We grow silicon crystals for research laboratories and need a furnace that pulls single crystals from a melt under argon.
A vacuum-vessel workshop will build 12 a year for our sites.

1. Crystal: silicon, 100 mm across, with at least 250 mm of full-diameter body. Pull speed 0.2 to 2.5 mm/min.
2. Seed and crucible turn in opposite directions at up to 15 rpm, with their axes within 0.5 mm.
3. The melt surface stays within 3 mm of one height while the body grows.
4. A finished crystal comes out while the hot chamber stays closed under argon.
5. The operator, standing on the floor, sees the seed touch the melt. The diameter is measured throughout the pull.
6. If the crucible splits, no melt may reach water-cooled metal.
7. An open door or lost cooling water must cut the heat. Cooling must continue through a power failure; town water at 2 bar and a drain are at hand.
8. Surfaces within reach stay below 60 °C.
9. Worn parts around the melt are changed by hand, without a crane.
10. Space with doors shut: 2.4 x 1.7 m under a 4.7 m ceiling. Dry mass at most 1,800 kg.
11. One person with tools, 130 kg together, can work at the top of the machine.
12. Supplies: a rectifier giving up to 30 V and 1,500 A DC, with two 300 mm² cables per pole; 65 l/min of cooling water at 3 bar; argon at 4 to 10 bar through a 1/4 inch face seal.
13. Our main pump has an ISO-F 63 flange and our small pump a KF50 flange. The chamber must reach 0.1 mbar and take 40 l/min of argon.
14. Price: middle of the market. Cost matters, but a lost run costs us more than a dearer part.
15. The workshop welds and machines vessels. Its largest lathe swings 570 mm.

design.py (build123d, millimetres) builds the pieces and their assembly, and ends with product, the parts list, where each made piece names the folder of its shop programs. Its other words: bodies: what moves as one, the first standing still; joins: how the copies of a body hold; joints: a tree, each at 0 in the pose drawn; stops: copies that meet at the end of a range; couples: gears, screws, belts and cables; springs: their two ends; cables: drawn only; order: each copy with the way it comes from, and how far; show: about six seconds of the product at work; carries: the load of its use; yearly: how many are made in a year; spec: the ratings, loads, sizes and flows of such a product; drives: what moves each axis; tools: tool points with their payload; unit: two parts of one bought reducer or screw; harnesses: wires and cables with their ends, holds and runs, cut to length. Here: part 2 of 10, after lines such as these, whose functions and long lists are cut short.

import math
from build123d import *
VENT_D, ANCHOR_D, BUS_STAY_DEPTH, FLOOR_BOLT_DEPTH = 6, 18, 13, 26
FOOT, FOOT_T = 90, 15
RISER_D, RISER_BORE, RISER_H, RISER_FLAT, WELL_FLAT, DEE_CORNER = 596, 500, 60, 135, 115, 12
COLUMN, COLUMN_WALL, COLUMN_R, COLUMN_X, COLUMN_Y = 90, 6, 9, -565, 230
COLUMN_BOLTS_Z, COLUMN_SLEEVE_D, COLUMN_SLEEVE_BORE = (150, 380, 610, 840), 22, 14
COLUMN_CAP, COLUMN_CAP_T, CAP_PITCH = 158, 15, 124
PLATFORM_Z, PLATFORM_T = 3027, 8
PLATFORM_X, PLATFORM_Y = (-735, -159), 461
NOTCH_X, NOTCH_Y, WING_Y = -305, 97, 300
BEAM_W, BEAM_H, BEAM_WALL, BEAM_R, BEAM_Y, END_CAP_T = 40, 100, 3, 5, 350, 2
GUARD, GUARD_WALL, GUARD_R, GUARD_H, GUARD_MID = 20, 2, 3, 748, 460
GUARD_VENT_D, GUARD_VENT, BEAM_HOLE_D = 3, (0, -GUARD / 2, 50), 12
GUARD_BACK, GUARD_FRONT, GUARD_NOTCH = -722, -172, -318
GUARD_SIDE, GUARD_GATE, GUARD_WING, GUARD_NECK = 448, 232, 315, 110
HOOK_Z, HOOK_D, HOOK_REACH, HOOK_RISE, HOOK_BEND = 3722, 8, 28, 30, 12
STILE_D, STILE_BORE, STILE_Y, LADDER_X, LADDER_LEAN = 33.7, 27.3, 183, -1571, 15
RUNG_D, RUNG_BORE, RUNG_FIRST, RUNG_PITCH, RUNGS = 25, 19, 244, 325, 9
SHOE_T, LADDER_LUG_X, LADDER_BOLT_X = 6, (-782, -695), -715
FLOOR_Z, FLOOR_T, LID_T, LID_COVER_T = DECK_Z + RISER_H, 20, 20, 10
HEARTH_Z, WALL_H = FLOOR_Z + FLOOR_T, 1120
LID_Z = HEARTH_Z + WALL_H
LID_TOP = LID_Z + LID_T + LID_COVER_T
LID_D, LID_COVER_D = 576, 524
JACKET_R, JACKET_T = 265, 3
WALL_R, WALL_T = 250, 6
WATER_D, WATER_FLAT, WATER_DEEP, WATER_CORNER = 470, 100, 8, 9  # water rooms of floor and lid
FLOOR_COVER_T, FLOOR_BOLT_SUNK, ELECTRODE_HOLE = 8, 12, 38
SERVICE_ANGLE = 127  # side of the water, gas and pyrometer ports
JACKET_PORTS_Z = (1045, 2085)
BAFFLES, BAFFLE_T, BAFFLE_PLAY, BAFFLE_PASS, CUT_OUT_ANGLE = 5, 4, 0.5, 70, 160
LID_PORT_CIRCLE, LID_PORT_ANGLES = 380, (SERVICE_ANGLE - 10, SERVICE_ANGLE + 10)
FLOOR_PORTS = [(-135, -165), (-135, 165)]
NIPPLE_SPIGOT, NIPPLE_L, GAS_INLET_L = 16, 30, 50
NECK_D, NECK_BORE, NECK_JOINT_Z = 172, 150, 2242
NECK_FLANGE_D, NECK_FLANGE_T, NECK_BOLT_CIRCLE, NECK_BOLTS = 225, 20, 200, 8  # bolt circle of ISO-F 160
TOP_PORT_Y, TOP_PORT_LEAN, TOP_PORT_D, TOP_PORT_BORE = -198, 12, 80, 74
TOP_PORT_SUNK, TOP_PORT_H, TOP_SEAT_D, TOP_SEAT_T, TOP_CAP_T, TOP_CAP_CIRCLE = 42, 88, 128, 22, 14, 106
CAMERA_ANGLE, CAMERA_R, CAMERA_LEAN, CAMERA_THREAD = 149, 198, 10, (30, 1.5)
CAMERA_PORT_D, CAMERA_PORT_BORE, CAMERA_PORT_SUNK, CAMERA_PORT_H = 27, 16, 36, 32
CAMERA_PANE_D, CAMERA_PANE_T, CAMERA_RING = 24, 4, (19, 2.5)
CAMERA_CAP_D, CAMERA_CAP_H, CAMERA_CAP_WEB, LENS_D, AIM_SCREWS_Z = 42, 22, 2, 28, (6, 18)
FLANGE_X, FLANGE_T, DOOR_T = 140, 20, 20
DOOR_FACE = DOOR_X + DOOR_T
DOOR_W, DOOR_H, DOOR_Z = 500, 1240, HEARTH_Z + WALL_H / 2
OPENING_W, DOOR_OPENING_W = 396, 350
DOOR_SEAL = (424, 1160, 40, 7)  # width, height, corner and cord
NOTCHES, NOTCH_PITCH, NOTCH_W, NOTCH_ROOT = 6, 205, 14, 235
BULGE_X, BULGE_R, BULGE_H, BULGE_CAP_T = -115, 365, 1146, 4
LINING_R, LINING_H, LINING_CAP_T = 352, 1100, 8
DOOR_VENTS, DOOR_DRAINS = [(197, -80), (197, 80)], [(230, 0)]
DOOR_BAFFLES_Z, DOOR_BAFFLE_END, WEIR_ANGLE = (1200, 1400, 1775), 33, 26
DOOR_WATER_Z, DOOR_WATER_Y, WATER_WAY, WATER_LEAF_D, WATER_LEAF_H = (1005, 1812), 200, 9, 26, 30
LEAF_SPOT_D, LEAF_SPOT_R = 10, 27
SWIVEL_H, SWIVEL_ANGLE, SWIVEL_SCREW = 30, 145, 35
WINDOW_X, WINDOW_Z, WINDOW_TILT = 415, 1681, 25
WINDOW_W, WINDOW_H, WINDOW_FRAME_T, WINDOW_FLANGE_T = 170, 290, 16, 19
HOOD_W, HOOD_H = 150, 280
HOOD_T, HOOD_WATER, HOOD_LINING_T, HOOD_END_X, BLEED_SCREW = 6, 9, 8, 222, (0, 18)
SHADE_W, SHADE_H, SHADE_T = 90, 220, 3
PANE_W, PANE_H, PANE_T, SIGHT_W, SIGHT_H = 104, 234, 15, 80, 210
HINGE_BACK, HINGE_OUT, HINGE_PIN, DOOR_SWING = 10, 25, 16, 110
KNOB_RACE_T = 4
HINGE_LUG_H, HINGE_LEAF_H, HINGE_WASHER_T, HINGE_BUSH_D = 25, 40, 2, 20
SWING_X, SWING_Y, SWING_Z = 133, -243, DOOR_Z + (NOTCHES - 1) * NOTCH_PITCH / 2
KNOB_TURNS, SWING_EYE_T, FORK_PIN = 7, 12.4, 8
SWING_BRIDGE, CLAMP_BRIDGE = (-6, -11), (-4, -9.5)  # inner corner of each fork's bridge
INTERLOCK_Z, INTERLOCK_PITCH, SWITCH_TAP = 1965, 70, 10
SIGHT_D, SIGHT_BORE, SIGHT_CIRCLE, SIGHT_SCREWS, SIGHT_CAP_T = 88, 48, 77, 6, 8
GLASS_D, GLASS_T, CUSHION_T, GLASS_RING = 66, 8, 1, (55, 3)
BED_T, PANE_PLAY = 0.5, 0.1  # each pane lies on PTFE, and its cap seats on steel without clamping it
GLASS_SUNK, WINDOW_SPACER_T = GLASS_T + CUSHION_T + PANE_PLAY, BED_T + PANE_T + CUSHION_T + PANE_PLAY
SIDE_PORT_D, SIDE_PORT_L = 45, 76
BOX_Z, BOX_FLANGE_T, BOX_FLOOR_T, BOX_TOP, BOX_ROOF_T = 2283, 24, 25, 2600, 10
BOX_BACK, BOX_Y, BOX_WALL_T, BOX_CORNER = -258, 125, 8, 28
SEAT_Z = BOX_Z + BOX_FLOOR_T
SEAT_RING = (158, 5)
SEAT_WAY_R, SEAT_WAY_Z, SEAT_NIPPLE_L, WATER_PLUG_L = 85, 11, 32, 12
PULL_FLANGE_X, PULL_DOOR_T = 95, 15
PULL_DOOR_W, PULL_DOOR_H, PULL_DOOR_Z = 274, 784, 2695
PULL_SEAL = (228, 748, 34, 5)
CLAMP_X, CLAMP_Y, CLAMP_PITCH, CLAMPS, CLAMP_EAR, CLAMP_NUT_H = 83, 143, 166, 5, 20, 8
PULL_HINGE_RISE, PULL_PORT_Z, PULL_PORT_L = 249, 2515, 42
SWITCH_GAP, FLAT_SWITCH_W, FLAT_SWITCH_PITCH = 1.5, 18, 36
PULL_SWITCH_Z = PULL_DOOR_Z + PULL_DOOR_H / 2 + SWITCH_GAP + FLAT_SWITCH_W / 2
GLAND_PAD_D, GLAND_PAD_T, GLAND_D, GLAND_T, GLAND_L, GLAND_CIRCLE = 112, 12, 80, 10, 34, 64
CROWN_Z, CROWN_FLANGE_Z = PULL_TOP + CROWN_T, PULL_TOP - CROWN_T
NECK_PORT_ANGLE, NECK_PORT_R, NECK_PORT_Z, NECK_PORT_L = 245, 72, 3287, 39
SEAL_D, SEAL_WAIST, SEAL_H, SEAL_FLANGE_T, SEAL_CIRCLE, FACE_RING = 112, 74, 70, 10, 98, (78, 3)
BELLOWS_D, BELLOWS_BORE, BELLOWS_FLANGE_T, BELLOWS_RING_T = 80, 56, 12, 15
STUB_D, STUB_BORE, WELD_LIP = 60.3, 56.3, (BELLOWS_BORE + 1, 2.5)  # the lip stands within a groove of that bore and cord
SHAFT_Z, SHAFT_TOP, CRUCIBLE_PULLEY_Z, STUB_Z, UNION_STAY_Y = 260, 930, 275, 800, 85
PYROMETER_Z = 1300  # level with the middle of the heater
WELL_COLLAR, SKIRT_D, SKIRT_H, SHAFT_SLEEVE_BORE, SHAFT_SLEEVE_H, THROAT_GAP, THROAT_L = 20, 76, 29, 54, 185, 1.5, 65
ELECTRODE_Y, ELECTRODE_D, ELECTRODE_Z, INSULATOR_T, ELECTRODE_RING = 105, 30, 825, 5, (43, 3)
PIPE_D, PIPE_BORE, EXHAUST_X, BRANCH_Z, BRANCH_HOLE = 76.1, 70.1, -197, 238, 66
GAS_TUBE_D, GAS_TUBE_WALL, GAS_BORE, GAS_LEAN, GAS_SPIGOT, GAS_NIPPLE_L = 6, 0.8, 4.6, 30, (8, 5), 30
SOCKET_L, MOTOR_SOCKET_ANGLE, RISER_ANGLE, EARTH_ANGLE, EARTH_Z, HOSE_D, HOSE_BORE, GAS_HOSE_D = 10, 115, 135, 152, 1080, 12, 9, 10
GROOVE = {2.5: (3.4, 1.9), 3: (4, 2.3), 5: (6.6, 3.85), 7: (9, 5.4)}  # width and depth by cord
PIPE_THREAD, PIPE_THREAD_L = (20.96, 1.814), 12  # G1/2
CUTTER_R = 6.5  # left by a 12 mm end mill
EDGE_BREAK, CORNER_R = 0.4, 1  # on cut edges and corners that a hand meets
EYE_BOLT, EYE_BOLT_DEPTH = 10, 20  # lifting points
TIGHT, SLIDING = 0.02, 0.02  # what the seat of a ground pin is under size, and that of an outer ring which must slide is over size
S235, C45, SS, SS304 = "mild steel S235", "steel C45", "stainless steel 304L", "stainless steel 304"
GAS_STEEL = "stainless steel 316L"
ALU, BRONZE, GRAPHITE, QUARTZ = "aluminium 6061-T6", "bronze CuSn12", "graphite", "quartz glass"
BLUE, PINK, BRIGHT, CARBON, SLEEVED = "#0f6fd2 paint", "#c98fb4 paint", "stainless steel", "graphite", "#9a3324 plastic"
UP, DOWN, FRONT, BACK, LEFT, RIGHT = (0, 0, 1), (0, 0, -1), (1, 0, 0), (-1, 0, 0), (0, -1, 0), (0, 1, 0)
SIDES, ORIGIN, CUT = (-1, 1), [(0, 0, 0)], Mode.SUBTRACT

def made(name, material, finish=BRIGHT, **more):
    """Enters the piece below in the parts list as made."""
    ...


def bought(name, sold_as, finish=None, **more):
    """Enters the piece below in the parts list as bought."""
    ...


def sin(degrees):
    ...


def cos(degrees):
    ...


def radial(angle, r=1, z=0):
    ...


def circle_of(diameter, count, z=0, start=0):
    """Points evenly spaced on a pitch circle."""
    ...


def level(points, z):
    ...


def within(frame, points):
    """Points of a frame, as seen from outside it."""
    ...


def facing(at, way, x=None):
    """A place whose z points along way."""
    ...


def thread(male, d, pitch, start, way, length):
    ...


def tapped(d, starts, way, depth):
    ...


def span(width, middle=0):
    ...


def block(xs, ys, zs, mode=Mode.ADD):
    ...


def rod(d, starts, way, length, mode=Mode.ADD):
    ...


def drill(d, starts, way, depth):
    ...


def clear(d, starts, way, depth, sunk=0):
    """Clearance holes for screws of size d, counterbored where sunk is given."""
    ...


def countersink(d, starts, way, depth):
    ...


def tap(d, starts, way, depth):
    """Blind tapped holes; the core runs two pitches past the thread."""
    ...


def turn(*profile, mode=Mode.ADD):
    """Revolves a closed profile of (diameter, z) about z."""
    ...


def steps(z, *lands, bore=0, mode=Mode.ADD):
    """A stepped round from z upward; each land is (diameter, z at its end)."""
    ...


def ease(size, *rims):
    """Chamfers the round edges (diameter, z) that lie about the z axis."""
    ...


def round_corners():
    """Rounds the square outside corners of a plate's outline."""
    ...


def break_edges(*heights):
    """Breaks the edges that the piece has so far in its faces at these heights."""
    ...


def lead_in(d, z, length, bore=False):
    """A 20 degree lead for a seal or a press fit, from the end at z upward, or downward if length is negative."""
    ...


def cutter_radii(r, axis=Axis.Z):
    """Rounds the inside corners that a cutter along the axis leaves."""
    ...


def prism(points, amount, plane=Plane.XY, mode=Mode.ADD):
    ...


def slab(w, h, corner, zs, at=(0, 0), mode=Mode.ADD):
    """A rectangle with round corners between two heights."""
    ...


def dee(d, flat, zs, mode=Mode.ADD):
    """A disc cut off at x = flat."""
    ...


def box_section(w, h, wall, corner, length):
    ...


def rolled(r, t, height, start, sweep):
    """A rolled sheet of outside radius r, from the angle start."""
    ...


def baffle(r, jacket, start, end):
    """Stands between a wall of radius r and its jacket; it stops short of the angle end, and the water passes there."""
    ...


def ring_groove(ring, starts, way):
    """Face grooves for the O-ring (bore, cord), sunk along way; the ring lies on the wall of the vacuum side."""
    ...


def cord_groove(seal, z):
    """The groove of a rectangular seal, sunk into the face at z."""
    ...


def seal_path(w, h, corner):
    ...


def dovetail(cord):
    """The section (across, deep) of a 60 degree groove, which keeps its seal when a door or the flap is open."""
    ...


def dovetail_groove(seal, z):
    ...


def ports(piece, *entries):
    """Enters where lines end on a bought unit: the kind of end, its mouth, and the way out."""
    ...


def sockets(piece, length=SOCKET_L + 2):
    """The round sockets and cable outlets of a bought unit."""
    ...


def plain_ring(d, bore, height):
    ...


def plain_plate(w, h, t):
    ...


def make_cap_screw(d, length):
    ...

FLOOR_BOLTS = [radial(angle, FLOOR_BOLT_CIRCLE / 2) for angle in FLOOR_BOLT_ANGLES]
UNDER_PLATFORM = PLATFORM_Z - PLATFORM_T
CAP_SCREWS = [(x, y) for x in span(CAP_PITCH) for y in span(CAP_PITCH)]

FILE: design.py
PLATFORM_SCREWS = [(COLUMN_X + x, s * COLUMN_Y + y) for s in SIDES for x, y in CAP_SCREWS]
COLUMN_HOLES = [(-COLUMN / 2, 0, z - FOOT_T) for z in COLUMN_BOLTS_Z]
BEAM_HOLES = [(0, BEAM_H / 2, BEAM_Y + s * STILE_Y) for s in SIDES]
LADDER_BOLTS = [(LADDER_BOLT_X, s * STILE_Y) for s in SIDES]
STILE_L, RUNGS_Z = (PLATFORM_Z - SHOE_T) / cos(LADDER_LEAN), [RUNG_FIRST + k * RUNG_PITCH for k in range(RUNGS)]
SPLAY = (GUARD_FRONT - GUARD_NOTCH, GUARD_WING - GUARD_NECK - GUARD)  # run of the slanted guard rails


@made("Column", S235, BLUE)
def make_column():
    with BuildPart() as column:
        box_section(COLUMN, COLUMN, COLUMN_WALL, COLUMN_R, UNDER_PLATFORM - COLUMN_CAP_T - FOOT_T)
        drill(COLUMN_SLEEVE_D, COLUMN_HOLES, FRONT, COLUMN)
    return column.part


@made("Column sleeve", S235, BLUE)
def make_column_sleeve():
    """Keeps the bolt from crushing the column."""
    return plain_ring(COLUMN_SLEEVE_D, COLUMN_SLEEVE_BORE, COLUMN)


@made("Column cap", S235, BLUE)
def make_column_cap():
    with BuildPart() as cap:
        slab(COLUMN_CAP, COLUMN_CAP, 6, (0, COLUMN_CAP_T))
        break_edges(0, COLUMN_CAP_T)
        drill(12, level(CAP_SCREWS, 0), UP, COLUMN_CAP_T)
    return cap.part


@made("Platform floor", S235, BLUE)
def make_platform_floor():
    half = [(PLATFORM_X[0], PLATFORM_Y), (PLATFORM_X[1], PLATFORM_Y), (PLATFORM_X[1], WING_Y), (NOTCH_X, NOTCH_Y)]
    with BuildPart() as floor:
        prism(half + [(x, -y) for x, y in reversed(half)], PLATFORM_T)
        break_edges(0, PLATFORM_T)
        countersink(12, level(PLATFORM_SCREWS, PLATFORM_T), DOWN, PLATFORM_T)
        drill(8, level(LADDER_BOLTS, 0), UP, PLATFORM_T)
    return floor.part


@made("Long beam", S235, BLUE)
def make_long_beam():
    with BuildPart() as beam:
        box_section(BEAM_W, BEAM_H, BEAM_WALL, BEAM_R, 2 * BEAM_Y)
        drill(BEAM_HOLE_D, BEAM_HOLES, LEFT, BEAM_WALL)  # clear the ladder's bolts
    return beam.part


@made("Short beam", S235, BLUE)
def make_short_beam():
    length = NOTCH_X - PLATFORM_X[0] - 2 * BEAM_W
    with BuildPart() as beam:
        box_section(BEAM_W, BEAM_H, BEAM_WALL, BEAM_R, length)
        drill(VENT_D, [(0, -BEAM_H / 2, length / 2)], RIGHT, BEAM_WALL)  # vent
    return beam.part


@made("Beam cap", S235, BLUE)
def make_beam_cap():
    with BuildPart() as cap:
        slab(BEAM_W, BEAM_H, BEAM_R, (0, END_CAP_T))
    return cap.part


def guard_tube(length):
    with BuildPart() as tube:
        box_section(GUARD, GUARD, GUARD_WALL, GUARD_R, length)
        drill(GUARD_VENT_D, [GUARD_VENT], RIGHT, GUARD_WALL)  # vent
    return tube.part


@made("Guard post", S235, BLUE)
def make_guard_post():
    return guard_tube(GUARD_H - END_CAP_T)


@made("Post cap", S235, BLUE)
def make_post_cap():
    with BuildPart() as cap:
        slab(GUARD, GUARD, GUARD_R, (0, END_CAP_T))
    return cap.part


@made("Side guard rail", S235, BLUE)
def make_side_guard_rail():
    return guard_tube(GUARD_FRONT - GUARD_BACK - GUARD)


@made("Back guard rail", S235, BLUE)
def make_back_guard_rail():
    return guard_tube(GUARD_SIDE - GUARD_GATE - GUARD)


@made("Wing guard rail", S235, BLUE)
def make_wing_guard_rail():
    return guard_tube(GUARD_SIDE - GUARD_WING - GUARD)


@made("Neck guard rail", S235, BLUE)
def make_neck_guard_rail():
    return guard_tube(2 * GUARD_NECK - GUARD)


@made("Slanted guard rail", S235, BLUE)
def make_slanted_guard_rail():
    """Mitred alike at both ends, which cross the axis at z = GUARD and one length further."""
    length, lean = math.hypot(*SPLAY), GUARD * SPLAY[0] / SPLAY[1]
    with BuildPart() as rail:
        box_section(GUARD, GUARD, GUARD_WALL, GUARD_R, length + 2 * GUARD)
        prism([(-GUARD, GUARD - lean), (GUARD, GUARD + lean), (GUARD, GUARD + length + lean), (-GUARD, GUARD + length - lean)],
              2 * GUARD, Plane.XZ.offset(-GUARD), Mode.INTERSECT)
        drill(GUARD_VENT_D, [GUARD_VENT], RIGHT, GUARD_WALL)  # vent
    return rail.part


@made("Chain hook", S235, BLUE)
def make_chain_hook():
    with BuildPart() as hook:
        with BuildLine(Plane.YZ):
            FilletPolyline((0, 0), (HOOK_REACH, 0), (HOOK_REACH, HOOK_RISE), radius=HOOK_BEND)
        with BuildSketch(Plane.XZ):
            Circle(HOOK_D / 2)
        sweep()
    return hook.part


@made("Stile", S235, BLUE)
def make_stile():
    """Lies along z with its rung holes toward +y; both ends are cut level."""
    length, lean = STILE_L, STILE_D * sin(LADDER_LEAN) / cos(LADDER_LEAN)
    with BuildPart() as stile:
        steps(-STILE_D, (STILE_D, length + STILE_D), bore=STILE_BORE)
        prism([(-STILE_D, -lean), (STILE_D, lean), (STILE_D, length + lean), (-STILE_D, length - lean)],
              2 * STILE_D, Plane.XZ.offset(-STILE_D), Mode.INTERSECT)
        drill(RUNG_D, [(0, 0, z) for z in RUNGS_Z], RIGHT, STILE_D)
    return stile.part


@made("Far stile", S235, BLUE)
def make_far_stile():
    with BuildPart() as stile:
        add(make_stile())
        mirror(about=Plane.XZ, mode=Mode.REPLACE)
    return stile.part


@made("Rung", S235, BLUE)
def make_rung():
    return plain_ring(RUNG_D, RUNG_BORE, 2 * STILE_Y)


@made("Ladder shoe", S235, BLUE)
def make_ladder_shoe():
    with BuildPart() as shoe:
        steps(0, (80, SHOE_T), bore=8)
    return shoe.part


@made("Ladder lug", S235, BLUE)
def make_ladder_lug():
    with BuildPart() as lug:
        slab(LADDER_LUG_X[1] - LADDER_LUG_X[0], 44, 5, (0, SHOE_T), at=(sum(LADDER_LUG_X) / 2 - LADDER_BOLT_X, 0))
        clear(8, ORIGIN, UP, SHOE_T)
    return lug.part


# ---------------------------------------------------------------- main chamber

ELECTRODES = [(0, s * ELECTRODE_Y, 0) for s in SIDES]
EXHAUST = (EXHAUST_X, 0, 0)
LID_PORTS = [radial(angle, LID_PORT_CIRCLE / 2) for angle in LID_PORT_ANGLES]
SERVICE = radial(SERVICE_ANGLE)
JACKET_PORTS = {"jacket in": (SERVICE_ANGLE, JACKET_PORTS_Z[0]), "jacket out": (SERVICE_ANGLE, JACKET_PORTS_Z[1]),
                "cut-out": (CUT_OUT_ANGLE, JACKET_PORTS_Z[1])}
SWIVEL_HOLES = [(DOOR_W / 2, z + WATER_LEAF_H / 2 + NIPPLE_L + SWIVEL_SCREW - DOOR_Z, FLANGE_T - HINGE_BACK) for z in DOOR_WATER_Z]
TOP_PORT = Pos(0, TOP_PORT_Y, LID_TOP) * Rot(TOP_PORT_LEAN, 0, 0)
CAMERA_PORT = Rot(0, 0, CAMERA_ANGLE) * Pos(CAMERA_R, 0, LID_TOP) * Rot(0, CAMERA_LEAN, 0)
WINDOW_WAY = (cos(WINDOW_TILT), 0, sin(WINDOW_TILT))
WINDOW = facing((WINDOW_X, 0, WINDOW_Z), WINDOW_WAY, RIGHT)
INTERLOCK_HOLES = [(-DOOR_W / 2, z - DOOR_Z, DOOR_T / 2) for z in span(INTERLOCK_PITCH, INTERLOCK_Z)]
DOOR_EYES = [(x, DOOR_H / 2, DOOR_T / 2) for x in span(340)]
HOOD_RIM = -WINDOW_FRAME_T - WINDOW_SPACER_T - WINDOW_FLANGE_T
WINDOW_SCREWS = [(s * 70, y) for s in SIDES for y in (-128, -64, 0, 64, 128)] + [(0, s * 131) for s in SIDES]


def lid_holes(z):
    """Size, start, way and depth of the slanted holes for sight port and camera, in a piece whose underside lies at z."""
    return [(d + 0.2, within(Pos(0, 0, -z) * port, [(0, 0, 12)]), tuple(-port.z_axis.direction), 55)
            for d, port in ((TOP_PORT_D, TOP_PORT), (CAMERA_PORT_D, CAMERA_PORT))]


def edge_notches(t):
    with BuildSketch() as notches:
        with GridLocations(DOOR_W, NOTCH_PITCH, 2, NOTCHES):
            SlotCenterToCenter(DOOR_W - 2 * NOTCH_ROOT, NOTCH_W)
    extrude(notches.sketch, t, mode=CUT)


def water_room(flat, bosses, dam_angle):
    """The plan of a water room; its dam leads the flow all round the bosses (diameter, place)."""
    with BuildSketch(mode=Mode.PRIVATE) as room:
        Circle(WATER_D / 2)
        with Locations((flat, 0)):
            Rectangle(WATER_D, WATER_D, align=(Align.MIN, Align.CENTER), mode=CUT)
        for d, centre in bosses:
            with Locations(centre):
                Circle(d / 2, mode=CUT)
        Rectangle(WATER_D, 16, dam_angle, (Align.MIN, Align.CENTER), CUT)
        fillet(room.face().outer_wire().vertices(), WATER_CORNER)
    return room.sketch


def floor_room():
    return water_room(WATER_FLAT, [(80, p) for p in ORIGIN + ELECTRODES] + [(100, EXHAUST)], 180)


def lid_room():
    bosses = [(NECK_D + 16, *ORIGIN), (TOP_PORT_D + 24, (0, TOP_PORT_Y, 0)), (CAMERA_PORT_D + 13, radial(CAMERA_ANGLE, CAMERA_R - 2))]
    return water_room(FLANGE_X - 20, bosses, SERVICE_ANGLE)


@made("Chamber floor", SS, "#e3d20f paint", inside=BRIGHT)
def make_chamber_floor():
    with BuildPart() as floor:
        dee(RISER_D, FLANGE_X, (0, FLOOR_T))
        ease(EDGE_BREAK, (RISER_D, 0), (RISER_D, FLOOR_T))
        extrude(floor_room(), WATER_DEEP, dir=UP, mode=CUT)
        drill(STUB_D + 0.2, ORIGIN, UP, FLOOR_T)
        drill(PIPE_BORE, [EXHAUST], UP, FLOOR_T)
        drill(ELECTRODE_HOLE, ELECTRODES, UP, FLOOR_T)
        ring_groove(ELECTRODE_RING, level(ELECTRODES, FLOOR_T), DOWN)
        clear(12, level(FLOOR_BOLTS, FLOOR_T), DOWN, FLOOR_T, sunk=FLOOR_BOLT_SUNK)
    return floor.part


@made("Floor cover", SS)
def make_floor_cover():
    with BuildPart() as cover:
        dee(WATER_D + 20, WATER_FLAT + 10, (0, FLOOR_COVER_T))
        drill(72, ORIGIN + ELECTRODES, UP, FLOOR_COVER_T)
        drill(90, [EXHAUST], UP, FLOOR_COVER_T)
        block((-WATER_D, EXHAUST_X), span(60), (0, FLOOR_COVER_T), CUT)
        drill(NIPPLE_SPIGOT, level(FLOOR_PORTS, 0), UP, FLOOR_COVER_T)
    return cover.part


def chamber_arc(r):
    """Start and sweep of a sheet that runs round the chamber from flange to flange."""
    edge = math.degrees(math.acos(FLANGE_X / r))
    return edge, 360 - 2 * edge


def chamber_sheet(r, t):
    rolled(r, t, WALL_H, *chamber_arc(r))
    drill(SIDE_PORT_D, [(0, 0, PYROMETER_Z - HEARTH_Z)], SERVICE, r + 1)  # pyrometer port


@made("Chamber wall", SS)
def make_chamber_wall():
    with BuildPart() as wall:
        chamber_sheet(WALL_R, WALL_T)
    return wall.part


@made("Chamber jacket", SS, "#3d8ba3 paint", inside=BRIGHT)
def make_chamber_jacket():
    with BuildPart() as jacket:
        chamber_sheet(JACKET_R, JACKET_T)
        for angle, z in JACKET_PORTS.values():
            drill(NIPPLE_SPIGOT, [(0, 0, z - HEARTH_Z)], radial(angle), JACKET_R + 1)
    return jacket.part


@made("Jacket baffle", SS)
def make_jacket_baffle():
    """Five, turned over in turn, lead the water to and fro, and stiffen the wall against buckling."""
    start, sweep = chamber_arc(JACKET_R)
    return baffle(WALL_R, JACKET_R - JACKET_T, start, start + sweep)


@made("Chamber lid", SS, "#e0bd27 paint", inside=BRIGHT)
def make_chamber_lid():
    with BuildPart() as lid:
        dee(LID_D, FLANGE_X, (0, LID_T))
        ease(EDGE_BREAK, (LID_D, 0), (LID_D, LID_T))
        extrude(Pos(0, 0, LID_T) * lid_room(), WATER_DEEP, dir=DOWN, mode=CUT)
        drill(NECK_BORE, ORIGIN, UP, LID_T)
        for hole in lid_holes(LID_Z):
            drill(*hole)
    return lid.part


@made("Lid cover", SS, "#14d41c paint")
def make_lid_cover():
    with BuildPart() as cover:
        dee(LID_COVER_D, FLANGE_X, (0, LID_COVER_T))
        ease(EDGE_BREAK, (LID_COVER_D, LID_COVER_T))
        drill(NECK_D + 0.4, ORIGIN, UP, LID_COVER_T)
        drill(NIPPLE_SPIGOT, LID_PORTS, UP, LID_COVER_T)
        for hole in lid_holes(LID_Z + LID_T):
            drill(*hole)
    return cover.part


@made("Door flange", SS)
def make_door_flange():
    """Lies flat: x across, y up, the seal face on top."""
    with BuildPart() as flange:
        slab(DOOR_W, DOOR_H, 3, (0, FLANGE_T))
        slab(OPENING_W, WALL_H, 26, (0, FLANGE_T), mode=CUT)
        edge_notches(FLANGE_T)
        round_corners()
        break_edges(0, FLANGE_T)
        dovetail_groove(DOOR_SEAL, FLANGE_T)
        tap(4, INTERLOCK_HOLES, FRONT, SWITCH_TAP)
        tap(4, SWIVEL_HOLES, BACK, SWITCH_TAP)
        tap(EYE_BOLT, DOOR_EYES, LEFT, EYE_BOLT_DEPTH)  # with a sling round the neck, eye bolts lift the chamber
    return flange.part


@made("Water nipple", SS, threads=[thread(True, *PIPE_THREAD, (0, 0, NIPPLE_L), DOWN, 14)])
def make_water_nipple():
    with BuildPart() as nipple:
        steps(-3, (NIPPLE_SPIGOT - 0.4, 0), (22, 12), (18, 16), (PIPE_THREAD[0], NIPPLE_L), bore=12)  # G1/2
        ease(1.3, (PIPE_THREAD[0], NIPPLE_L))
        ease(0.5, (NIPPLE_SPIGOT - 0.4, -3), (22, 12))
    return nipple.part


@made("Gas inlet", GAS_STEEL)
def make_gas_inlet():
    with BuildPart() as inlet:
        steps(-5, (7.9, 0), (14, 12), (10, GAS_INLET_L - 19), (6.35, GAS_INLET_L), bore=GAS_BORE)  # weld end 6.35
        ease(0.5, (7.9, -5), (14, 12), (10, GAS_INLET_L - 19))
    return inlet.part


@made("Shaft stub", SS)
def make_shaft_stub():
    """Passes through the floor and stands over it as a collar, so that no dust is swept into the bellows."""
    return plain_ring(STUB_D, STUB_BORE, HEARTH_Z + WELL_COLLAR - STUB_Z - BELLOWS_FLANGE_T / 2)


@made("Stub flange", SS)
def make_stub_flange():
    with BuildPart() as flange:
        steps(0, (SEAL_D, BELLOWS_FLANGE_T))
        steps(0, (STUB_BORE, BELLOWS_FLANGE_T / 2), (STUB_D + 0.5, BELLOWS_FLANGE_T), mode=CUT)  # socket for the tube
        ease(0.5, (SEAL_D, 0), (SEAL_D, BELLOWS_FLANGE_T))
        clear(6, circle_of(SEAL_CIRCLE, 4, start=45), UP, BELLOWS_FLANGE_T)
    return flange.part


NECK_H = NECK_JOINT_Z - NECK_FLANGE_T - LID_Z - LID_T
NECK_SCREWS = circle_of(NECK_BOLT_CIRCLE, NECK_BOLTS, start=22.5)


@made("Neck", SS)
def make_neck():
    with BuildPart() as neck:
        steps(0, (NECK_D, NECK_H), bore=NECK_BORE)
        drill(8, [(0, 0, NECK_H / 2)], SERVICE, NECK_D)  # argon for the main chamber
    return neck.part


@made("Neck flange", SS, "#a8082a paint", inside=BRIGHT)
def make_neck_flange():
    with BuildPart() as flange:
        steps(0, (NECK_FLANGE_D, NECK_FLANGE_T), bore=NECK_BORE)
        ease(1, (NECK_FLANGE_D, 0), (NECK_FLANGE_D, NECK_FLANGE_T), (NECK_BORE, NECK_FLANGE_T))
        ring_groove(SEAT_RING, [(0, 0, NECK_FLANGE_T)], DOWN)
        clear(10, NECK_SCREWS, UP, NECK_FLANGE_T, sunk=10)
    return flange.part


# ---------------------------------------------------------------- sight glasses; each seat's face lies at z = 0

def sight_screws(circle, z=0):
    return circle_of(circle, SIGHT_SCREWS, z, 180 / SIGHT_SCREWS)


def glass_seat(screw, circle, depth):
    drill(GLASS_D + 0.6, ORIGIN, DOWN, GLASS_SUNK + BED_T)
    ease(0.5, (GLASS_D + 0.6, 0))
    ring_groove(GLASS_RING, [(0, 0, -GLASS_SUNK)], DOWN)
    tap(screw, sight_screws(circle), DOWN, depth)


@made("Top port tube", SS)
def make_top_port_tube():
    return plain_ring(TOP_PORT_D, TOP_PORT_BORE, TOP_PORT_SUNK + TOP_PORT_H)


@made("Top port seat", SS, "#3f9bb0 paint", inside=BRIGHT)
def make_top_port_seat():
    with BuildPart() as seat:
        steps(-TOP_SEAT_T, (100, -16), (TOP_SEAT_D - 4, 0), bore=SIGHT_BORE)
        ease(0.5, (TOP_SEAT_D - 4, -16), (TOP_SEAT_D - 4, 0))
        glass_seat(6, TOP_CAP_CIRCLE, 11)
    return seat.part


@made("Top port cap", SS304, "#35e3dc paint")
def make_top_port_cap():
    with BuildPart() as cap:
        turn((SIGHT_BORE, 0), (TOP_SEAT_D, 0), (TOP_SEAT_D, TOP_CAP_T), (SIGHT_BORE + 10, TOP_CAP_T))
        ease(0.5, (TOP_SEAT_D, 0), (TOP_SEAT_D, TOP_CAP_T))
        clear(6, sight_screws(TOP_CAP_CIRCLE, TOP_CAP_T), DOWN, TOP_CAP_T, sunk=6)
    return cap.part


def side_port(length):
    with BuildPart() as port:
        steps(-length, (SIDE_PORT_D - 0.2, -15), (SIGHT_D, 0), bore=SIDE_PORT_D - 7)
        ease(0.5, (SIDE_PORT_D - 0.2, -length), (SIGHT_D, -15), (SIGHT_D, 0))
        glass_seat(4, SIGHT_CIRCLE, 11)
    return port.part


@made("Side port", SS)
def make_side_port():
    return side_port(SIDE_PORT_L)


@made("Neck port", SS, "#3fb83a paint", inside=BRIGHT)
def make_neck_port():
    return side_port(NECK_PORT_L)


@made("Door port", SS)
def make_door_port():
    with BuildPart() as port:
        steps(-PULL_PORT_L - PULL_DOOR_T, (59.6, -PULL_PORT_L), (SIGHT_D, 0), bore=SIGHT_BORE)
        ease(0.5, (59.6, -PULL_PORT_L - PULL_DOOR_T), (SIGHT_D, 0))
        glass_seat(4, SIGHT_CIRCLE, 11)
    return port.part


@made("Sight cap", SS304)
def make_sight_cap():
    with BuildPart() as cap:
        steps(0, (SIGHT_D, SIGHT_CAP_T), bore=SIGHT_BORE)
        ease(0.5, (SIGHT_D, 0), (SIGHT_D, SIGHT_CAP_T), (SIGHT_BORE, SIGHT_CAP_T))
        clear(4, sight_screws(SIGHT_CIRCLE), UP, SIGHT_CAP_T)
    return cap.part


@made("Neck port cap", SS304, "#3fb83a paint")
def make_neck_port_cap():
    return make_sight_cap()


@made("Pyrometer cap", SS304, threads=[thread(False, 30, 1.5, (0, 0, 0), UP, 20)])
def make_pyrometer_cap():
    with BuildPart() as cap:
        steps(0, (SIGHT_D, SIGHT_CAP_T), (44, 20), bore=30)
        ease(0.5, (SIGHT_D, 0), (SIGHT_D, SIGHT_CAP_T), (44, 20))
        clear(4, sight_screws(SIGHT_CIRCLE), UP, SIGHT_CAP_T)
    return cap.part


@bought("Pyrometer", "two-colour pyrometer 700 to 1800 C, M30x1.5, 24 V 3 W", "black plastic", grams=300,
        threads=[thread(True, 30, 1.5, (0, 0, 0), DOWN, 15)])
@ports("Pyrometer", ("M12 4", (0, 0, 107), UP))
def make_pyrometer():
    with BuildPart() as meter:
        steps(-15, (30, 0), (42, 95), (12, 107))
    return meter.part


CAMERA_SEAT = CUSHION_T + CAMERA_PANE_T + GROOVE[CAMERA_RING[1]][1]
AIM_ANGLES = (30, 150, 270)
AIM_HOLES = [([radial(angle, CAMERA_CAP_D / 2, z) for z in AIM_SCREWS_Z], radial(angle, -1), 6) for angle in AIM_ANGLES]


@made("Camera port", SS, threads=[thread(True, *CAMERA_THREAD, (0, 0, 0), DOWN, 12)])
def make_camera_port():
    """Looks past the heat shield at the bright ring where the crystal leaves the melt."""
    foot = -CAMERA_PORT_SUNK - CAMERA_PORT_H
    with BuildPart() as port:
        steps(foot, (CAMERA_PORT_D, -12), (CAMERA_THREAD[0], 0), bore=CAMERA_PORT_BORE)
        drill(CAMERA_PANE_D + 0.3, ORIGIN, DOWN, CAMERA_SEAT)
        ease(1, (CAMERA_PORT_D, foot), (CAMERA_THREAD[0], 0))
    return port.part


@made("Camera pane", QUARTZ, "clear")
def make_camera_pane():
    return plain_ring(CAMERA_PANE_D, 0, CAMERA_PANE_T)


@made("Camera cushion", "PTFE", "white plastic")
def make_camera_cushion():
    return plain_ring(CAMERA_PANE_D, CAMERA_PORT_BORE, CUSHION_T)


@made("Camera cap", "bronze CuAl10", "bronze",
      threads=[thread(False, *CAMERA_THREAD, (0, 0, -11), UP, 8), *[entry for holes in AIM_HOLES for entry in tapped(4, *holes)]])
def make_camera_cap():
    """Holds the pane on its O-ring. The camera turns freely in its sleeve, where two rings of set screws tilt it by 3 degrees and lock it."""
    with BuildPart() as cap:
        steps(-11, (CAMERA_CAP_D, CAMERA_CAP_H))
        steps(-11, (CAMERA_THREAD[0], -3), (CAMERA_THREAD[0] + 0.5, 0), (CAMERA_PORT_BORE, CAMERA_CAP_WEB), (LENS_D + 3, CAMERA_CAP_H), mode=CUT)
        ease(0.5, (CAMERA_CAP_D, -11), (CAMERA_CAP_D, CAMERA_CAP_H))
        for holes in AIM_HOLES:
            drill(4, *holes)
    return cap.part


@bought("Diameter camera", "line camera for crystal diameter, 24 V 4 W, 4 to 20 mA, plain lens tube 28", "black paint", grams=170)
@ports("Diameter camera", ("M12 4", (18 + SOCKET_L, 0, 42), FRONT))
def make_diameter_camera():
    with BuildPart() as camera:
        steps(CAMERA_CAP_WEB, (LENS_D, CAMERA_CAP_H + 2), (36, 58))
        drill(CAMERA_PORT_BORE, ORIGIN, UP, 6)
        sockets("Diameter camera")
    return camera.part


@made("Sight pane", QUARTZ, "clear")
def make_sight_pane():
    return plain_ring(GLASS_D, 0, GLASS_T)


@made("Sight cushion", "PTFE", "white plastic")
def make_sight_cushion():
    return plain_ring(GLASS_D, SIGHT_BORE + 2, CUSHION_T)


@made("Sight bed", "PTFE", "white plastic")
def make_sight_bed():
    """Lies within the O-ring, between pane and seat."""
    return plain_ring(GLASS_RING[0], SIGHT_BORE, BED_T)


# ---------------------------------------------------------------- main door

DOOR_WAYS = [([(DOOR_W / 2, z - DOOR_Z, DOOR_T / 2) for z in DOOR_WATER_Z], BACK, DOOR_W / 2 - DOOR_WATER_Y + 6),
             ([(DOOR_WATER_Y, z - DOOR_Z, DOOR_T) for z in DOOR_WATER_Z], DOWN, DOOR_T / 2 - 1)]


@made("Door frame", SS, "#8d86a3 paint", inside=BRIGHT)
def make_door_frame():
    """Lies flat: x across, y up, the seal face underneath."""
    with BuildPart() as frame:
        slab(DOOR_W, DOOR_H, 3, (0, DOOR_T))
        slab(DOOR_OPENING_W, LINING_H, 12, (0, DOOR_T), mode=CUT)
        edge_notches(DOOR_T)
        round_corners()
        break_edges(0, DOOR_T)
        tap(4, INTERLOCK_HOLES, FRONT, SWITCH_TAP)
        tap(EYE_BOLT, DOOR_EYES, LEFT, EYE_BOLT_DEPTH)  # for eye bolts
        for way in DOOR_WAYS:  # from the hinge edge into the water jacket
            drill(WATER_WAY, *way)
    return frame.part


def door_arc(r, t):
    """Start and sweep of a sheet of the door."""
    edge = math.degrees(math.acos((DOOR_FACE - BULGE_X) / (r - t)))
    return -edge, 2 * edge


HOOD_LINING_W, HOOD_LINING_H = (size - 2 * (HOOD_T + HOOD_WATER) for size in (HOOD_W, HOOD_H))
WALL_OPENING, JACKET_OPENING = (HOOD_LINING_W + 0.2, HOOD_LINING_H + 0.2), (HOOD_W - 2 * HOOD_T - 2, HOOD_H - 2 * HOOD_T - 4)


def hood_angle(r, t, width):
    """Half the angle of the hood's opening, which is cut square to the sheet before rolling."""
    return math.degrees(math.asin(width / 2 / (r - t)))


def hood_edge(side, r, t, angle, tall):
    """How far the opening's lower (-1) or upper (1) edge lies over the door's middle, at that angle."""
    x = BULGE_X + (r if side > 0 else r - t) * cos(angle)
    return WINDOW_Z - DOOR_Z + (side * tall / 2 + (x - WINDOW_X) * sin(WINDOW_TILT)) / cos(WINDOW_TILT)


def door_sheet(r, t, height, width, tall):
    half = hood_angle(r, t, width)
    low, high = ([((r - t / 2) * sin(a), height / 2 + hood_edge(s, r, t, a, tall)) for a in (-half - 1, 0, half + 1)] for s in SIDES)
    with BuildPart(mode=Mode.PRIVATE) as opening:
        with BuildSketch(Plane.YZ):
            with BuildLine():
                for points in (low, high):
                    ThreePointArc(*points)
                for k in (0, 2):
                    Line(low[k], high[k])
            make_face()
        extrude(amount=2 * r, dir=FRONT)
        prism([(0, 0), radial(-half, 2 * r)[:2], radial(half, 2 * r)[:2]], height, mode=Mode.INTERSECT)
    with BuildPart() as sheet:
        rolled(r, t, height, *door_arc(r, t))
        add(opening.part, mode=CUT)
    return sheet.part

def door_cap(r, t, ports=()):
    with BuildPart() as cap:
        with BuildSketch():
            Circle(r)
            with Locations((DOOR_FACE - BULGE_X, 0)):
                width = 2 * math.sqrt(r ** 2 - (DOOR_FACE - BULGE_X + 2) ** 2)
                Rectangle(r, width, align=(Align.MIN, Align.CENTER), mode=Mode.INTERSECT)
        extrude(amount=t)
        if ports:
            drill(NIPPLE_SPIGOT, [(x - BULGE_X, y, 0) for x, y in ports], UP, t)
    return cap.part


@made("Door wall", SS)
def make_door_wall():
    return door_sheet(LINING_R, WALL_T, LINING_H, *WALL_OPENING)


@made("Door wall cap", SS)
def make_door_wall_cap():
    return door_cap(LINING_R, LINING_CAP_T)


@made("Door baffle", SS)
def make_door_baffle():
    return baffle(LINING_R, BULGE_R - JACKET_T, -DOOR_BAFFLE_END, DOOR_BAFFLE_END)


WEIR_W, WEIR_H = BULGE_R - JACKET_T - BAFFLE_PLAY - LINING_R, DOOR_Z + LINING_H / 2 - DOOR_BAFFLES_Z[-1] - BAFFLE_T / 2


@made("Door weir", SS)
def make_door_weir():
    """The water must rise over it, to the door's top, to reach the outlet."""
    return plain_plate(WEIR_W, WEIR_H, BAFFLE_T)


LEAF_MOUTH = Vector(HINGE_BACK + DOOR_T / 2, -HINGE_OUT, 0)


@made("Water leaf", SS)
def make_water_leaf():
    """Brings a water way of the door's frame to the hinges' axis, which is the origin."""
    with BuildPart() as leaf:
        steps(-WATER_LEAF_H / 2, (WATER_LEAF_D, WATER_LEAF_H / 2))
        prism([*[(x, -HINGE_OUT) for x in span(DOOR_T - 2, LEAF_MOUTH.X)], (9, 8), (-9, -8)], WATER_LEAF_H, Plane.XY.offset(-WATER_LEAF_H / 2))
        cutter_radii(CUTTER_R)
        steps(-6, (12, WATER_LEAF_H / 2 - 3), (NIPPLE_SPIGOT, WATER_LEAF_H / 2), mode=CUT)
        drill(LEAF_SPOT_D, [LEAF_MOUTH.normalized() * LEAF_SPOT_R], LEAF_MOUTH, LEAF_SPOT_D)  # spot face, square to the slanted way
        drill(WATER_WAY, ORIGIN, LEAF_MOUTH, LEAF_SPOT_R)
    return leaf.part


@made("Door jacket", SS, "#83747f paint", inside=BRIGHT)
def make_door_jacket():
    return door_sheet(BULGE_R, JACKET_T, BULGE_H, *JACKET_OPENING)


@made("Door top cap", SS, "#f6f3b4 paint")
def make_door_top_cap():
    return door_cap(BULGE_R, BULGE_CAP_T, DOOR_VENTS)


@made("Door bottom cap", SS, "#83747f paint")
def make_door_bottom_cap():
    return door_cap(BULGE_R, BULGE_CAP_T, DOOR_DRAINS)


def hood_length(y, end=HOOD_END_X):
    """From the window's flange to x = end, at the height y of the window."""
    return (WINDOW_X + HOOD_RIM * cos(WINDOW_TILT) - y * sin(WINDOW_TILT) - end) / cos(WINDOW_TILT)


def on_jacket(y):
    """The x of the door's outside."""
    return BULGE_X + math.sqrt(BULGE_R ** 2 - y ** 2)


def hood_outline(tall, end):
    """Seen from the side: the length from the flange, and the height in the window."""
    low, high = span(tall)
    return [(0, low), (hood_length(low, end), low), (hood_length(high, end), high), (0, high)]


def hood_plate(top):
    """Lies between the hood's sides, with its upper face at that height of the window; its far edge follows the door's jacket."""
    half = HOOD_W / 2 - HOOD_T
    root = [(x, hood_length(top, on_jacket(x))) for x in (-half, 0, half)]
    with BuildSketch() as outline:
        with BuildLine():
            ThreePointArc(*root)
            Polyline(root[2], (half, 0), (-half, 0), root[0])
        make_face()
    extrude(outline.sketch, HOOD_T, dir=UP)


@made("Hood lining", SS)
def make_hood_lining():
    """Is welded into the door's wall, and the hood onto its jacket; the door's water passes between them and wets the window's flange."""
    zs = (-hood_length(-HOOD_LINING_H / 2), 0)
    with BuildPart() as lining:
        prism(hood_outline(HOOD_LINING_H, HOOD_END_X), HOOD_LINING_W, Plane(facing((-HOOD_LINING_W / 2, 0, 0), FRONT, DOWN)))
        block(span(HOOD_LINING_W - 2 * HOOD_LINING_T), span(HOOD_LINING_H - 2 * HOOD_LINING_T), zs, CUT)
    return lining.part


@made("Hood side", SS, "#a9aec3 paint", inside=BRIGHT)
def make_hood_side():
    with BuildPart() as side:
        prism(hood_outline(HOOD_H, on_jacket(HOOD_W / 2 - HOOD_T)), HOOD_T)
    return side.part


@made("Hood roof", SS, "#a9aec3 paint", inside=BRIGHT)
def make_hood_roof():
    with BuildPart() as roof:
        hood_plate(HOOD_H / 2)
        drill(5, level([BLEED_SCREW], 0), UP, HOOD_T)
    return roof.part


@made("Hood floor", SS, "#a9aec3 paint", inside=BRIGHT)
def make_hood_floor():
    with BuildPart() as floor:
        hood_plate(HOOD_T - HOOD_H / 2)
    return floor.part


@bought("Bleed screw", "sealing screw M5x6, stainless, with an FKM ring under its head", BRIGHT, grams=3, threads=[thread(True, 5, 0.8, (0, 0, 0), DOWN, 6)])
def make_bleed_screw():
    """Lets the air out of the top of the hood when the door is filled."""
    return make_cap_screw(5, 6)


WINDOW_SEAL = ((PANE_W + SIGHT_W) / 2, (PANE_H + SIGHT_H) / 2, 16, 3)


@made("Window flange", SS, "#a383d8 paint", inside=BRIGHT)
def make_window_flange():
    with BuildPart() as flange:
        slab(WINDOW_W, WINDOW_H, 3, (0, WINDOW_FLANGE_T))
        break_edges(0, WINDOW_FLANGE_T)
        slab(SIGHT_W, SIGHT_H, 10, (0, WINDOW_FLANGE_T), mode=CUT)
        cord_groove(WINDOW_SEAL, WINDOW_FLANGE_T + BED_T)
        tap(6, level(WINDOW_SCREWS, WINDOW_FLANGE_T), DOWN, 12)
    return flange.part


@made("Window spacer", SS304, "#9cf777 paint")
def make_window_spacer():
    with BuildPart() as spacer:
        slab(WINDOW_W, WINDOW_H, 3, (0, WINDOW_SPACER_T))
        break_edges(0, WINDOW_SPACER_T)
        slab(PANE_W + 1, PANE_H + 1, 12.5, (0, WINDOW_SPACER_T), mode=CUT)
        clear(6, level(WINDOW_SCREWS, 0), UP, WINDOW_SPACER_T)
    return spacer.part


@made("Window frame", SS304, "#9a66c8 paint")
def make_window_frame():
    with BuildPart() as frame:
        slab(WINDOW_W, WINDOW_H, 3, (0, WINDOW_FRAME_T))
        slab(SIGHT_W, SIGHT_H, 10, (0, WINDOW_FRAME_T), mode=CUT)
        slab(PANE_W - 2, PANE_H - 2, 10, (WINDOW_FRAME_T / 2, WINDOW_FRAME_T), mode=CUT)
        slab(SHADE_W + 0.6, SHADE_H + 0.6, 10.3, (0, SHADE_T + PANE_PLAY), mode=CUT)  # takes the filter
        chamfer(frame.faces().filter_by(Plane.XY).sort_by(Axis.Z)[-2].inner_wires().edges(), EDGE_BREAK)
        break_edges(0)
        clear(6, level(WINDOW_SCREWS, WINDOW_FRAME_T), DOWN, WINDOW_FRAME_T, sunk=6)
        break_edges(WINDOW_FRAME_T)
    return frame.part


@made("Window pane", QUARTZ, "clear")
def make_window_pane():
    with BuildPart() as pane:
        slab(PANE_W, PANE_H, 12, (0, PANE_T))
    return pane.part


@bought("Window filter", "gold-coated heat and glare filter glass, shade 5, 90 x 220 x 3", "clear", material="glass", grams=150)
def make_window_filter():
    """Lies on the cushion with its gold toward the pane, and throws the infrared back into the cooled hood."""
    with BuildPart() as glass:
        slab(SHADE_W, SHADE_H, 10, (0, SHADE_T))
    return glass.part


@made("Window cushion", "PTFE", "white plastic")
def make_window_cushion():
    with BuildPart() as cushion:
        slab(PANE_W, PANE_H, 12, (0, CUSHION_T))
        slab(SIGHT_W + 2, SIGHT_H + 2, 11, (0, CUSHION_T), mode=CUT)
    return cushion.part


@made("Window bed", "PTFE", "white plastic")
def make_window_bed():
    """Lies round the O-ring, between pane and flange."""
    w, h, corner, cord = WINDOW_SEAL
    groove = GROOVE[cord][0]
    with BuildPart() as bed:
        slab(PANE_W + 0.6, PANE_H + 0.6, 12.3, (0, BED_T))
        slab(w + groove, h + groove, corner + groove / 2, (0, BED_T), mode=CUT)
    return bed.part


def cord_seal(w, h, corner, cord):
    with BuildPart() as seal:
        path = seal_path(w, h, corner)
        with BuildSketch(Plane(origin=path @ 0, z_dir=path % 0)):
            Circle(cord / 2)
        sweep(path=path)
    return seal.part


@bought("Door seal", "O-ring FKM 980 x 7", "black rubber", material="rubber FKM")
def make_door_seal():
    return cord_seal(*DOOR_SEAL)


@bought("Pull door seal", "O-ring FKM 598 x 5", "black rubber", material="rubber FKM")
def make_pull_door_seal():
    return cord_seal(*PULL_SEAL)


@bought("Window seal", "O-ring FKM 188 x 3", "black rubber", material="rubber FKM")
def make_window_seal():
    return cord_seal(*WINDOW_SEAL)


# Both doors take the same hinge. The pin is the origin; the edges of flange and door lie at y = -HINGE_OUT.
HINGE_H = 2 * HINGE_LUG_H + HINGE_LEAF_H + HINGE_WASHER_T + 1


@made("Hinge lug", SS304)
def make_hinge_lug():
    """Welded on with the pin in and the door clamped home without its cord, so that the hinges keep their side of the cord squeezed."""
    with BuildPart() as lug:
        steps(0, (30, HINGE_LUG_H))
        prism([(-10, -HINGE_OUT), (9, -HINGE_OUT), (9, 0), (-10, 0)], HINGE_LUG_H)
        cutter_radii(CUTTER_R)
        drill(HINGE_PIN, ORIGIN, UP, HINGE_LUG_H)
    return lug.part


@made("Hinge leaf", SS304)
def make_hinge_leaf():
    """Its nose meets the flange's edge when the door is right open."""
    with BuildPart() as leaf:
        steps(0, (30, HINGE_LEAF_H))
        prism([(HINGE_BACK + 1, -HINGE_OUT), (HINGE_BACK + PULL_DOOR_T, -HINGE_OUT), (13, 7), (-3, -14)], HINGE_LEAF_H)
        with Locations(Rot(0, 0, -DOOR_SWING)):
            block((-10, -1), (-HINGE_OUT, 0), (0, HINGE_LEAF_H))
        cutter_radii(CUTTER_R)
        drill(HINGE_BUSH_D, ORIGIN, UP, HINGE_LEAF_H)
        ease(0.5, (HINGE_BUSH_D, 0), (HINGE_BUSH_D, HINGE_LEAF_H))
    return leaf.part


@made("Hinge bush", BRONZE, "bronze")
def make_hinge_bush():
    with BuildPart() as bush:
        steps(0, (28, HINGE_WASHER_T), (HINGE_BUSH_D + 0.04, HINGE_WASHER_T + HINGE_LEAF_H), bore=HINGE_PIN)
        lead_in(HINGE_BUSH_D + 0.04, HINGE_WASHER_T + HINGE_LEAF_H, -1.5)
    return bush.part


@made("Hinge pin", SS304)
def make_hinge_pin():
    """Its play takes up the error of the welded lugs."""
    d = HINGE_PIN - 0.25
    with BuildPart() as pin:
        steps(-5, (d, -1.55), (12, -0.2), (d, HINGE_H), (20, HINGE_H + 4))
        ease(1, (d, -5), (20, HINGE_H + 4))
    return pin.part


@made("Swing fork", SS304)
def make_swing_fork():
    """The pin is the origin; the bridge behind the slot stops the bolt square to the door's edge."""
    seat = FLANGE_X - SWING_X
    with BuildPart() as fork:
        prism([(seat, 13), (-12, 4), (-12, -20), (seat, -20)], 40, Plane.XY.offset(-20))
        block((SWING_BRIDGE[0], seat), (-20, 13), span(SWING_EYE_T + 0.4), CUT)
        block((-12, seat), (SWING_BRIDGE[1], 13), span(SWING_EYE_T + 0.4), CUT)
        drill(FORK_PIN - TIGHT, [(0, 0, -20)], UP, 40)
    return fork.part


@bought("Swing pin", "ISO2338 8x40")
def make_swing_pin():
    return plain_ring(FORK_PIN, 0, 40)


@made("Swing bolt", SS304, threads=[thread(True, 12, 1.75, (85, 0, 0), BACK, 42)])
def make_swing_bolt():
    with BuildPart() as bolt:
        Sphere(10, rotation=(0, 90, 0))
        rod(12, ORIGIN, FRONT, 85)
        chamfer(edges().sort_by(Axis.X)[-1], 1.2)
        block(span(200), span(30), span(SWING_EYE_T), Mode.INTERSECT)
        drill(FORK_PIN + 0.2, [(0, 0, -SWING_EYE_T / 2)], UP, SWING_EYE_T)
    return bolt.part


KNOB = "cross knob 70 mm, stainless, with a bronze M12 thread right through and a thrust ball bearing in its foot"


@bought("Star knob", KNOB, BRIGHT, grams=260, threads=tapped(12, [(0, 0, KNOB_RACE_T)], UP, 40 - KNOB_RACE_T))
def make_star_knob():
    with BuildPart() as knob:
        steps(0, (28, 22), (70, 40), bore=12)
        drill(12.5, ORIGIN, UP, KNOB_RACE_T)  # the bearing in its foot
        drill(36, circle_of(76, 4, 22, 45), UP, 18)
    return knob.part


def interlock_body(xs, depth):
    """Stands on the door's edge: z out of the edge, y along it."""
    with BuildPart() as body:
        slab(xs[1] - xs[0], 88, 3, (0, depth), at=(sum(xs) / 2, 0))
        clear(4, [(0, y, depth) for y in span(INTERLOCK_PITCH)], DOWN, depth, sunk=depth - 8)
    return body.part


@bought("Door switch", "coded magnetic safety switch 24 V, two contacts", "light grey plastic", grams=90)
@ports("Door switch", ("lead", (-6, 44, 8), RIGHT))
def make_door_switch():
    return interlock_body((-14, 9), 22)


@bought("Door magnet", "coded magnet for safety switch", "grey plastic", grams=40)
def make_door_magnet():
    return interlock_body((-8, 7), 18)


# ---------------------------------------------------------------- valve box, flap and pull chamber

BOX_WALL_H = BOX_TOP - SEAT_Z
CLAMP_SPOTS = [(s, PULL_DOOR_Z + (k - (CLAMPS - 1) / 2) * CLAMP_PITCH) for s in SIDES for k in range(CLAMPS)]
PULL_SWITCH_HOLES = [(y, PULL_SWITCH_Z - PULL_DOOR_Z, FLANGE_T) for y in span(FLAT_SWITCH_PITCH)]
SEAT_GROOVE = [(sum(SEAT_RING) + 2 * across, BOX_FLOOR_T - deep) for across, deep in dovetail(SEAT_RING[1])]
GLAND_SCREWS = circle_of(GLAND_CIRCLE, 4, start=45)
SEAT_PORTS, SEAT_PLUG = [(s * SEAT_WAY_R, BOX_Y, SEAT_WAY_Z) for s in SIDES], (BOX_BACK, -SEAT_WAY_R, SEAT_WAY_Z + 1)
SEAT_WAYS = [(SEAT_PORTS, LEFT, BOX_Y + SEAT_WAY_R + 6), ([SEAT_PLUG], FRONT, SEAT_WAY_R - BOX_BACK)]
PULL_H = CROWN_FLANGE_Z - BOX_TOP


def box_plan(inset, height, mode=Mode.ADD):
    with BuildSketch() as plan:
        with Locations((BOX_BACK + inset, 0)):
            Rectangle(PULL_FLANGE_X - BOX_BACK - inset, 2 * (BOX_Y - inset), align=(Align.MIN, Align.CENTER))
        fillet(plan.vertices().group_by(Axis.X)[0], BOX_CORNER - inset)
    extrude(plan.sketch, height, mode=mode)


def pull_plan(r, height, mode=Mode.ADD):
    with BuildSketch() as plan:
        with BuildLine():
            ThreePointArc((0, r), (-r, 0), (0, -r))
            Polyline((0, -r), (PULL_FLANGE_X, -r), (PULL_FLANGE_X, r), (0, r))
        make_face()
    extrude(plan.sketch, height, dir=UP, mode=mode)


def clamp_ears(t):
    """Slotted ears for the eye bolts."""
    with BuildSketch() as ears:
        with GridLocations(1, CLAMP_PITCH, 1, CLAMPS):
            RectangleRounded(2 * CLAMP_Y + 16, CLAMP_EAR, 3)
        with GridLocations(2 * CLAMP_Y + 16, CLAMP_PITCH, 2, CLAMPS):
            SlotCenterToCenter(17.6, 9, mode=CUT)
    extrude(ears.sketch, t)


@made("Valve box flange", SS, "#2fa585 paint", inside=BRIGHT)
def make_valve_box_flange():
    with BuildPart() as flange:
        steps(0, (NECK_FLANGE_D, BOX_FLANGE_T), bore=NECK_BORE)
        ease(1, (NECK_FLANGE_D, 0), (NECK_FLANGE_D, BOX_FLANGE_T), (NECK_BORE, 0))
        drill(10, NECK_SCREWS, UP, BOX_FLANGE_T)
    return flange.part
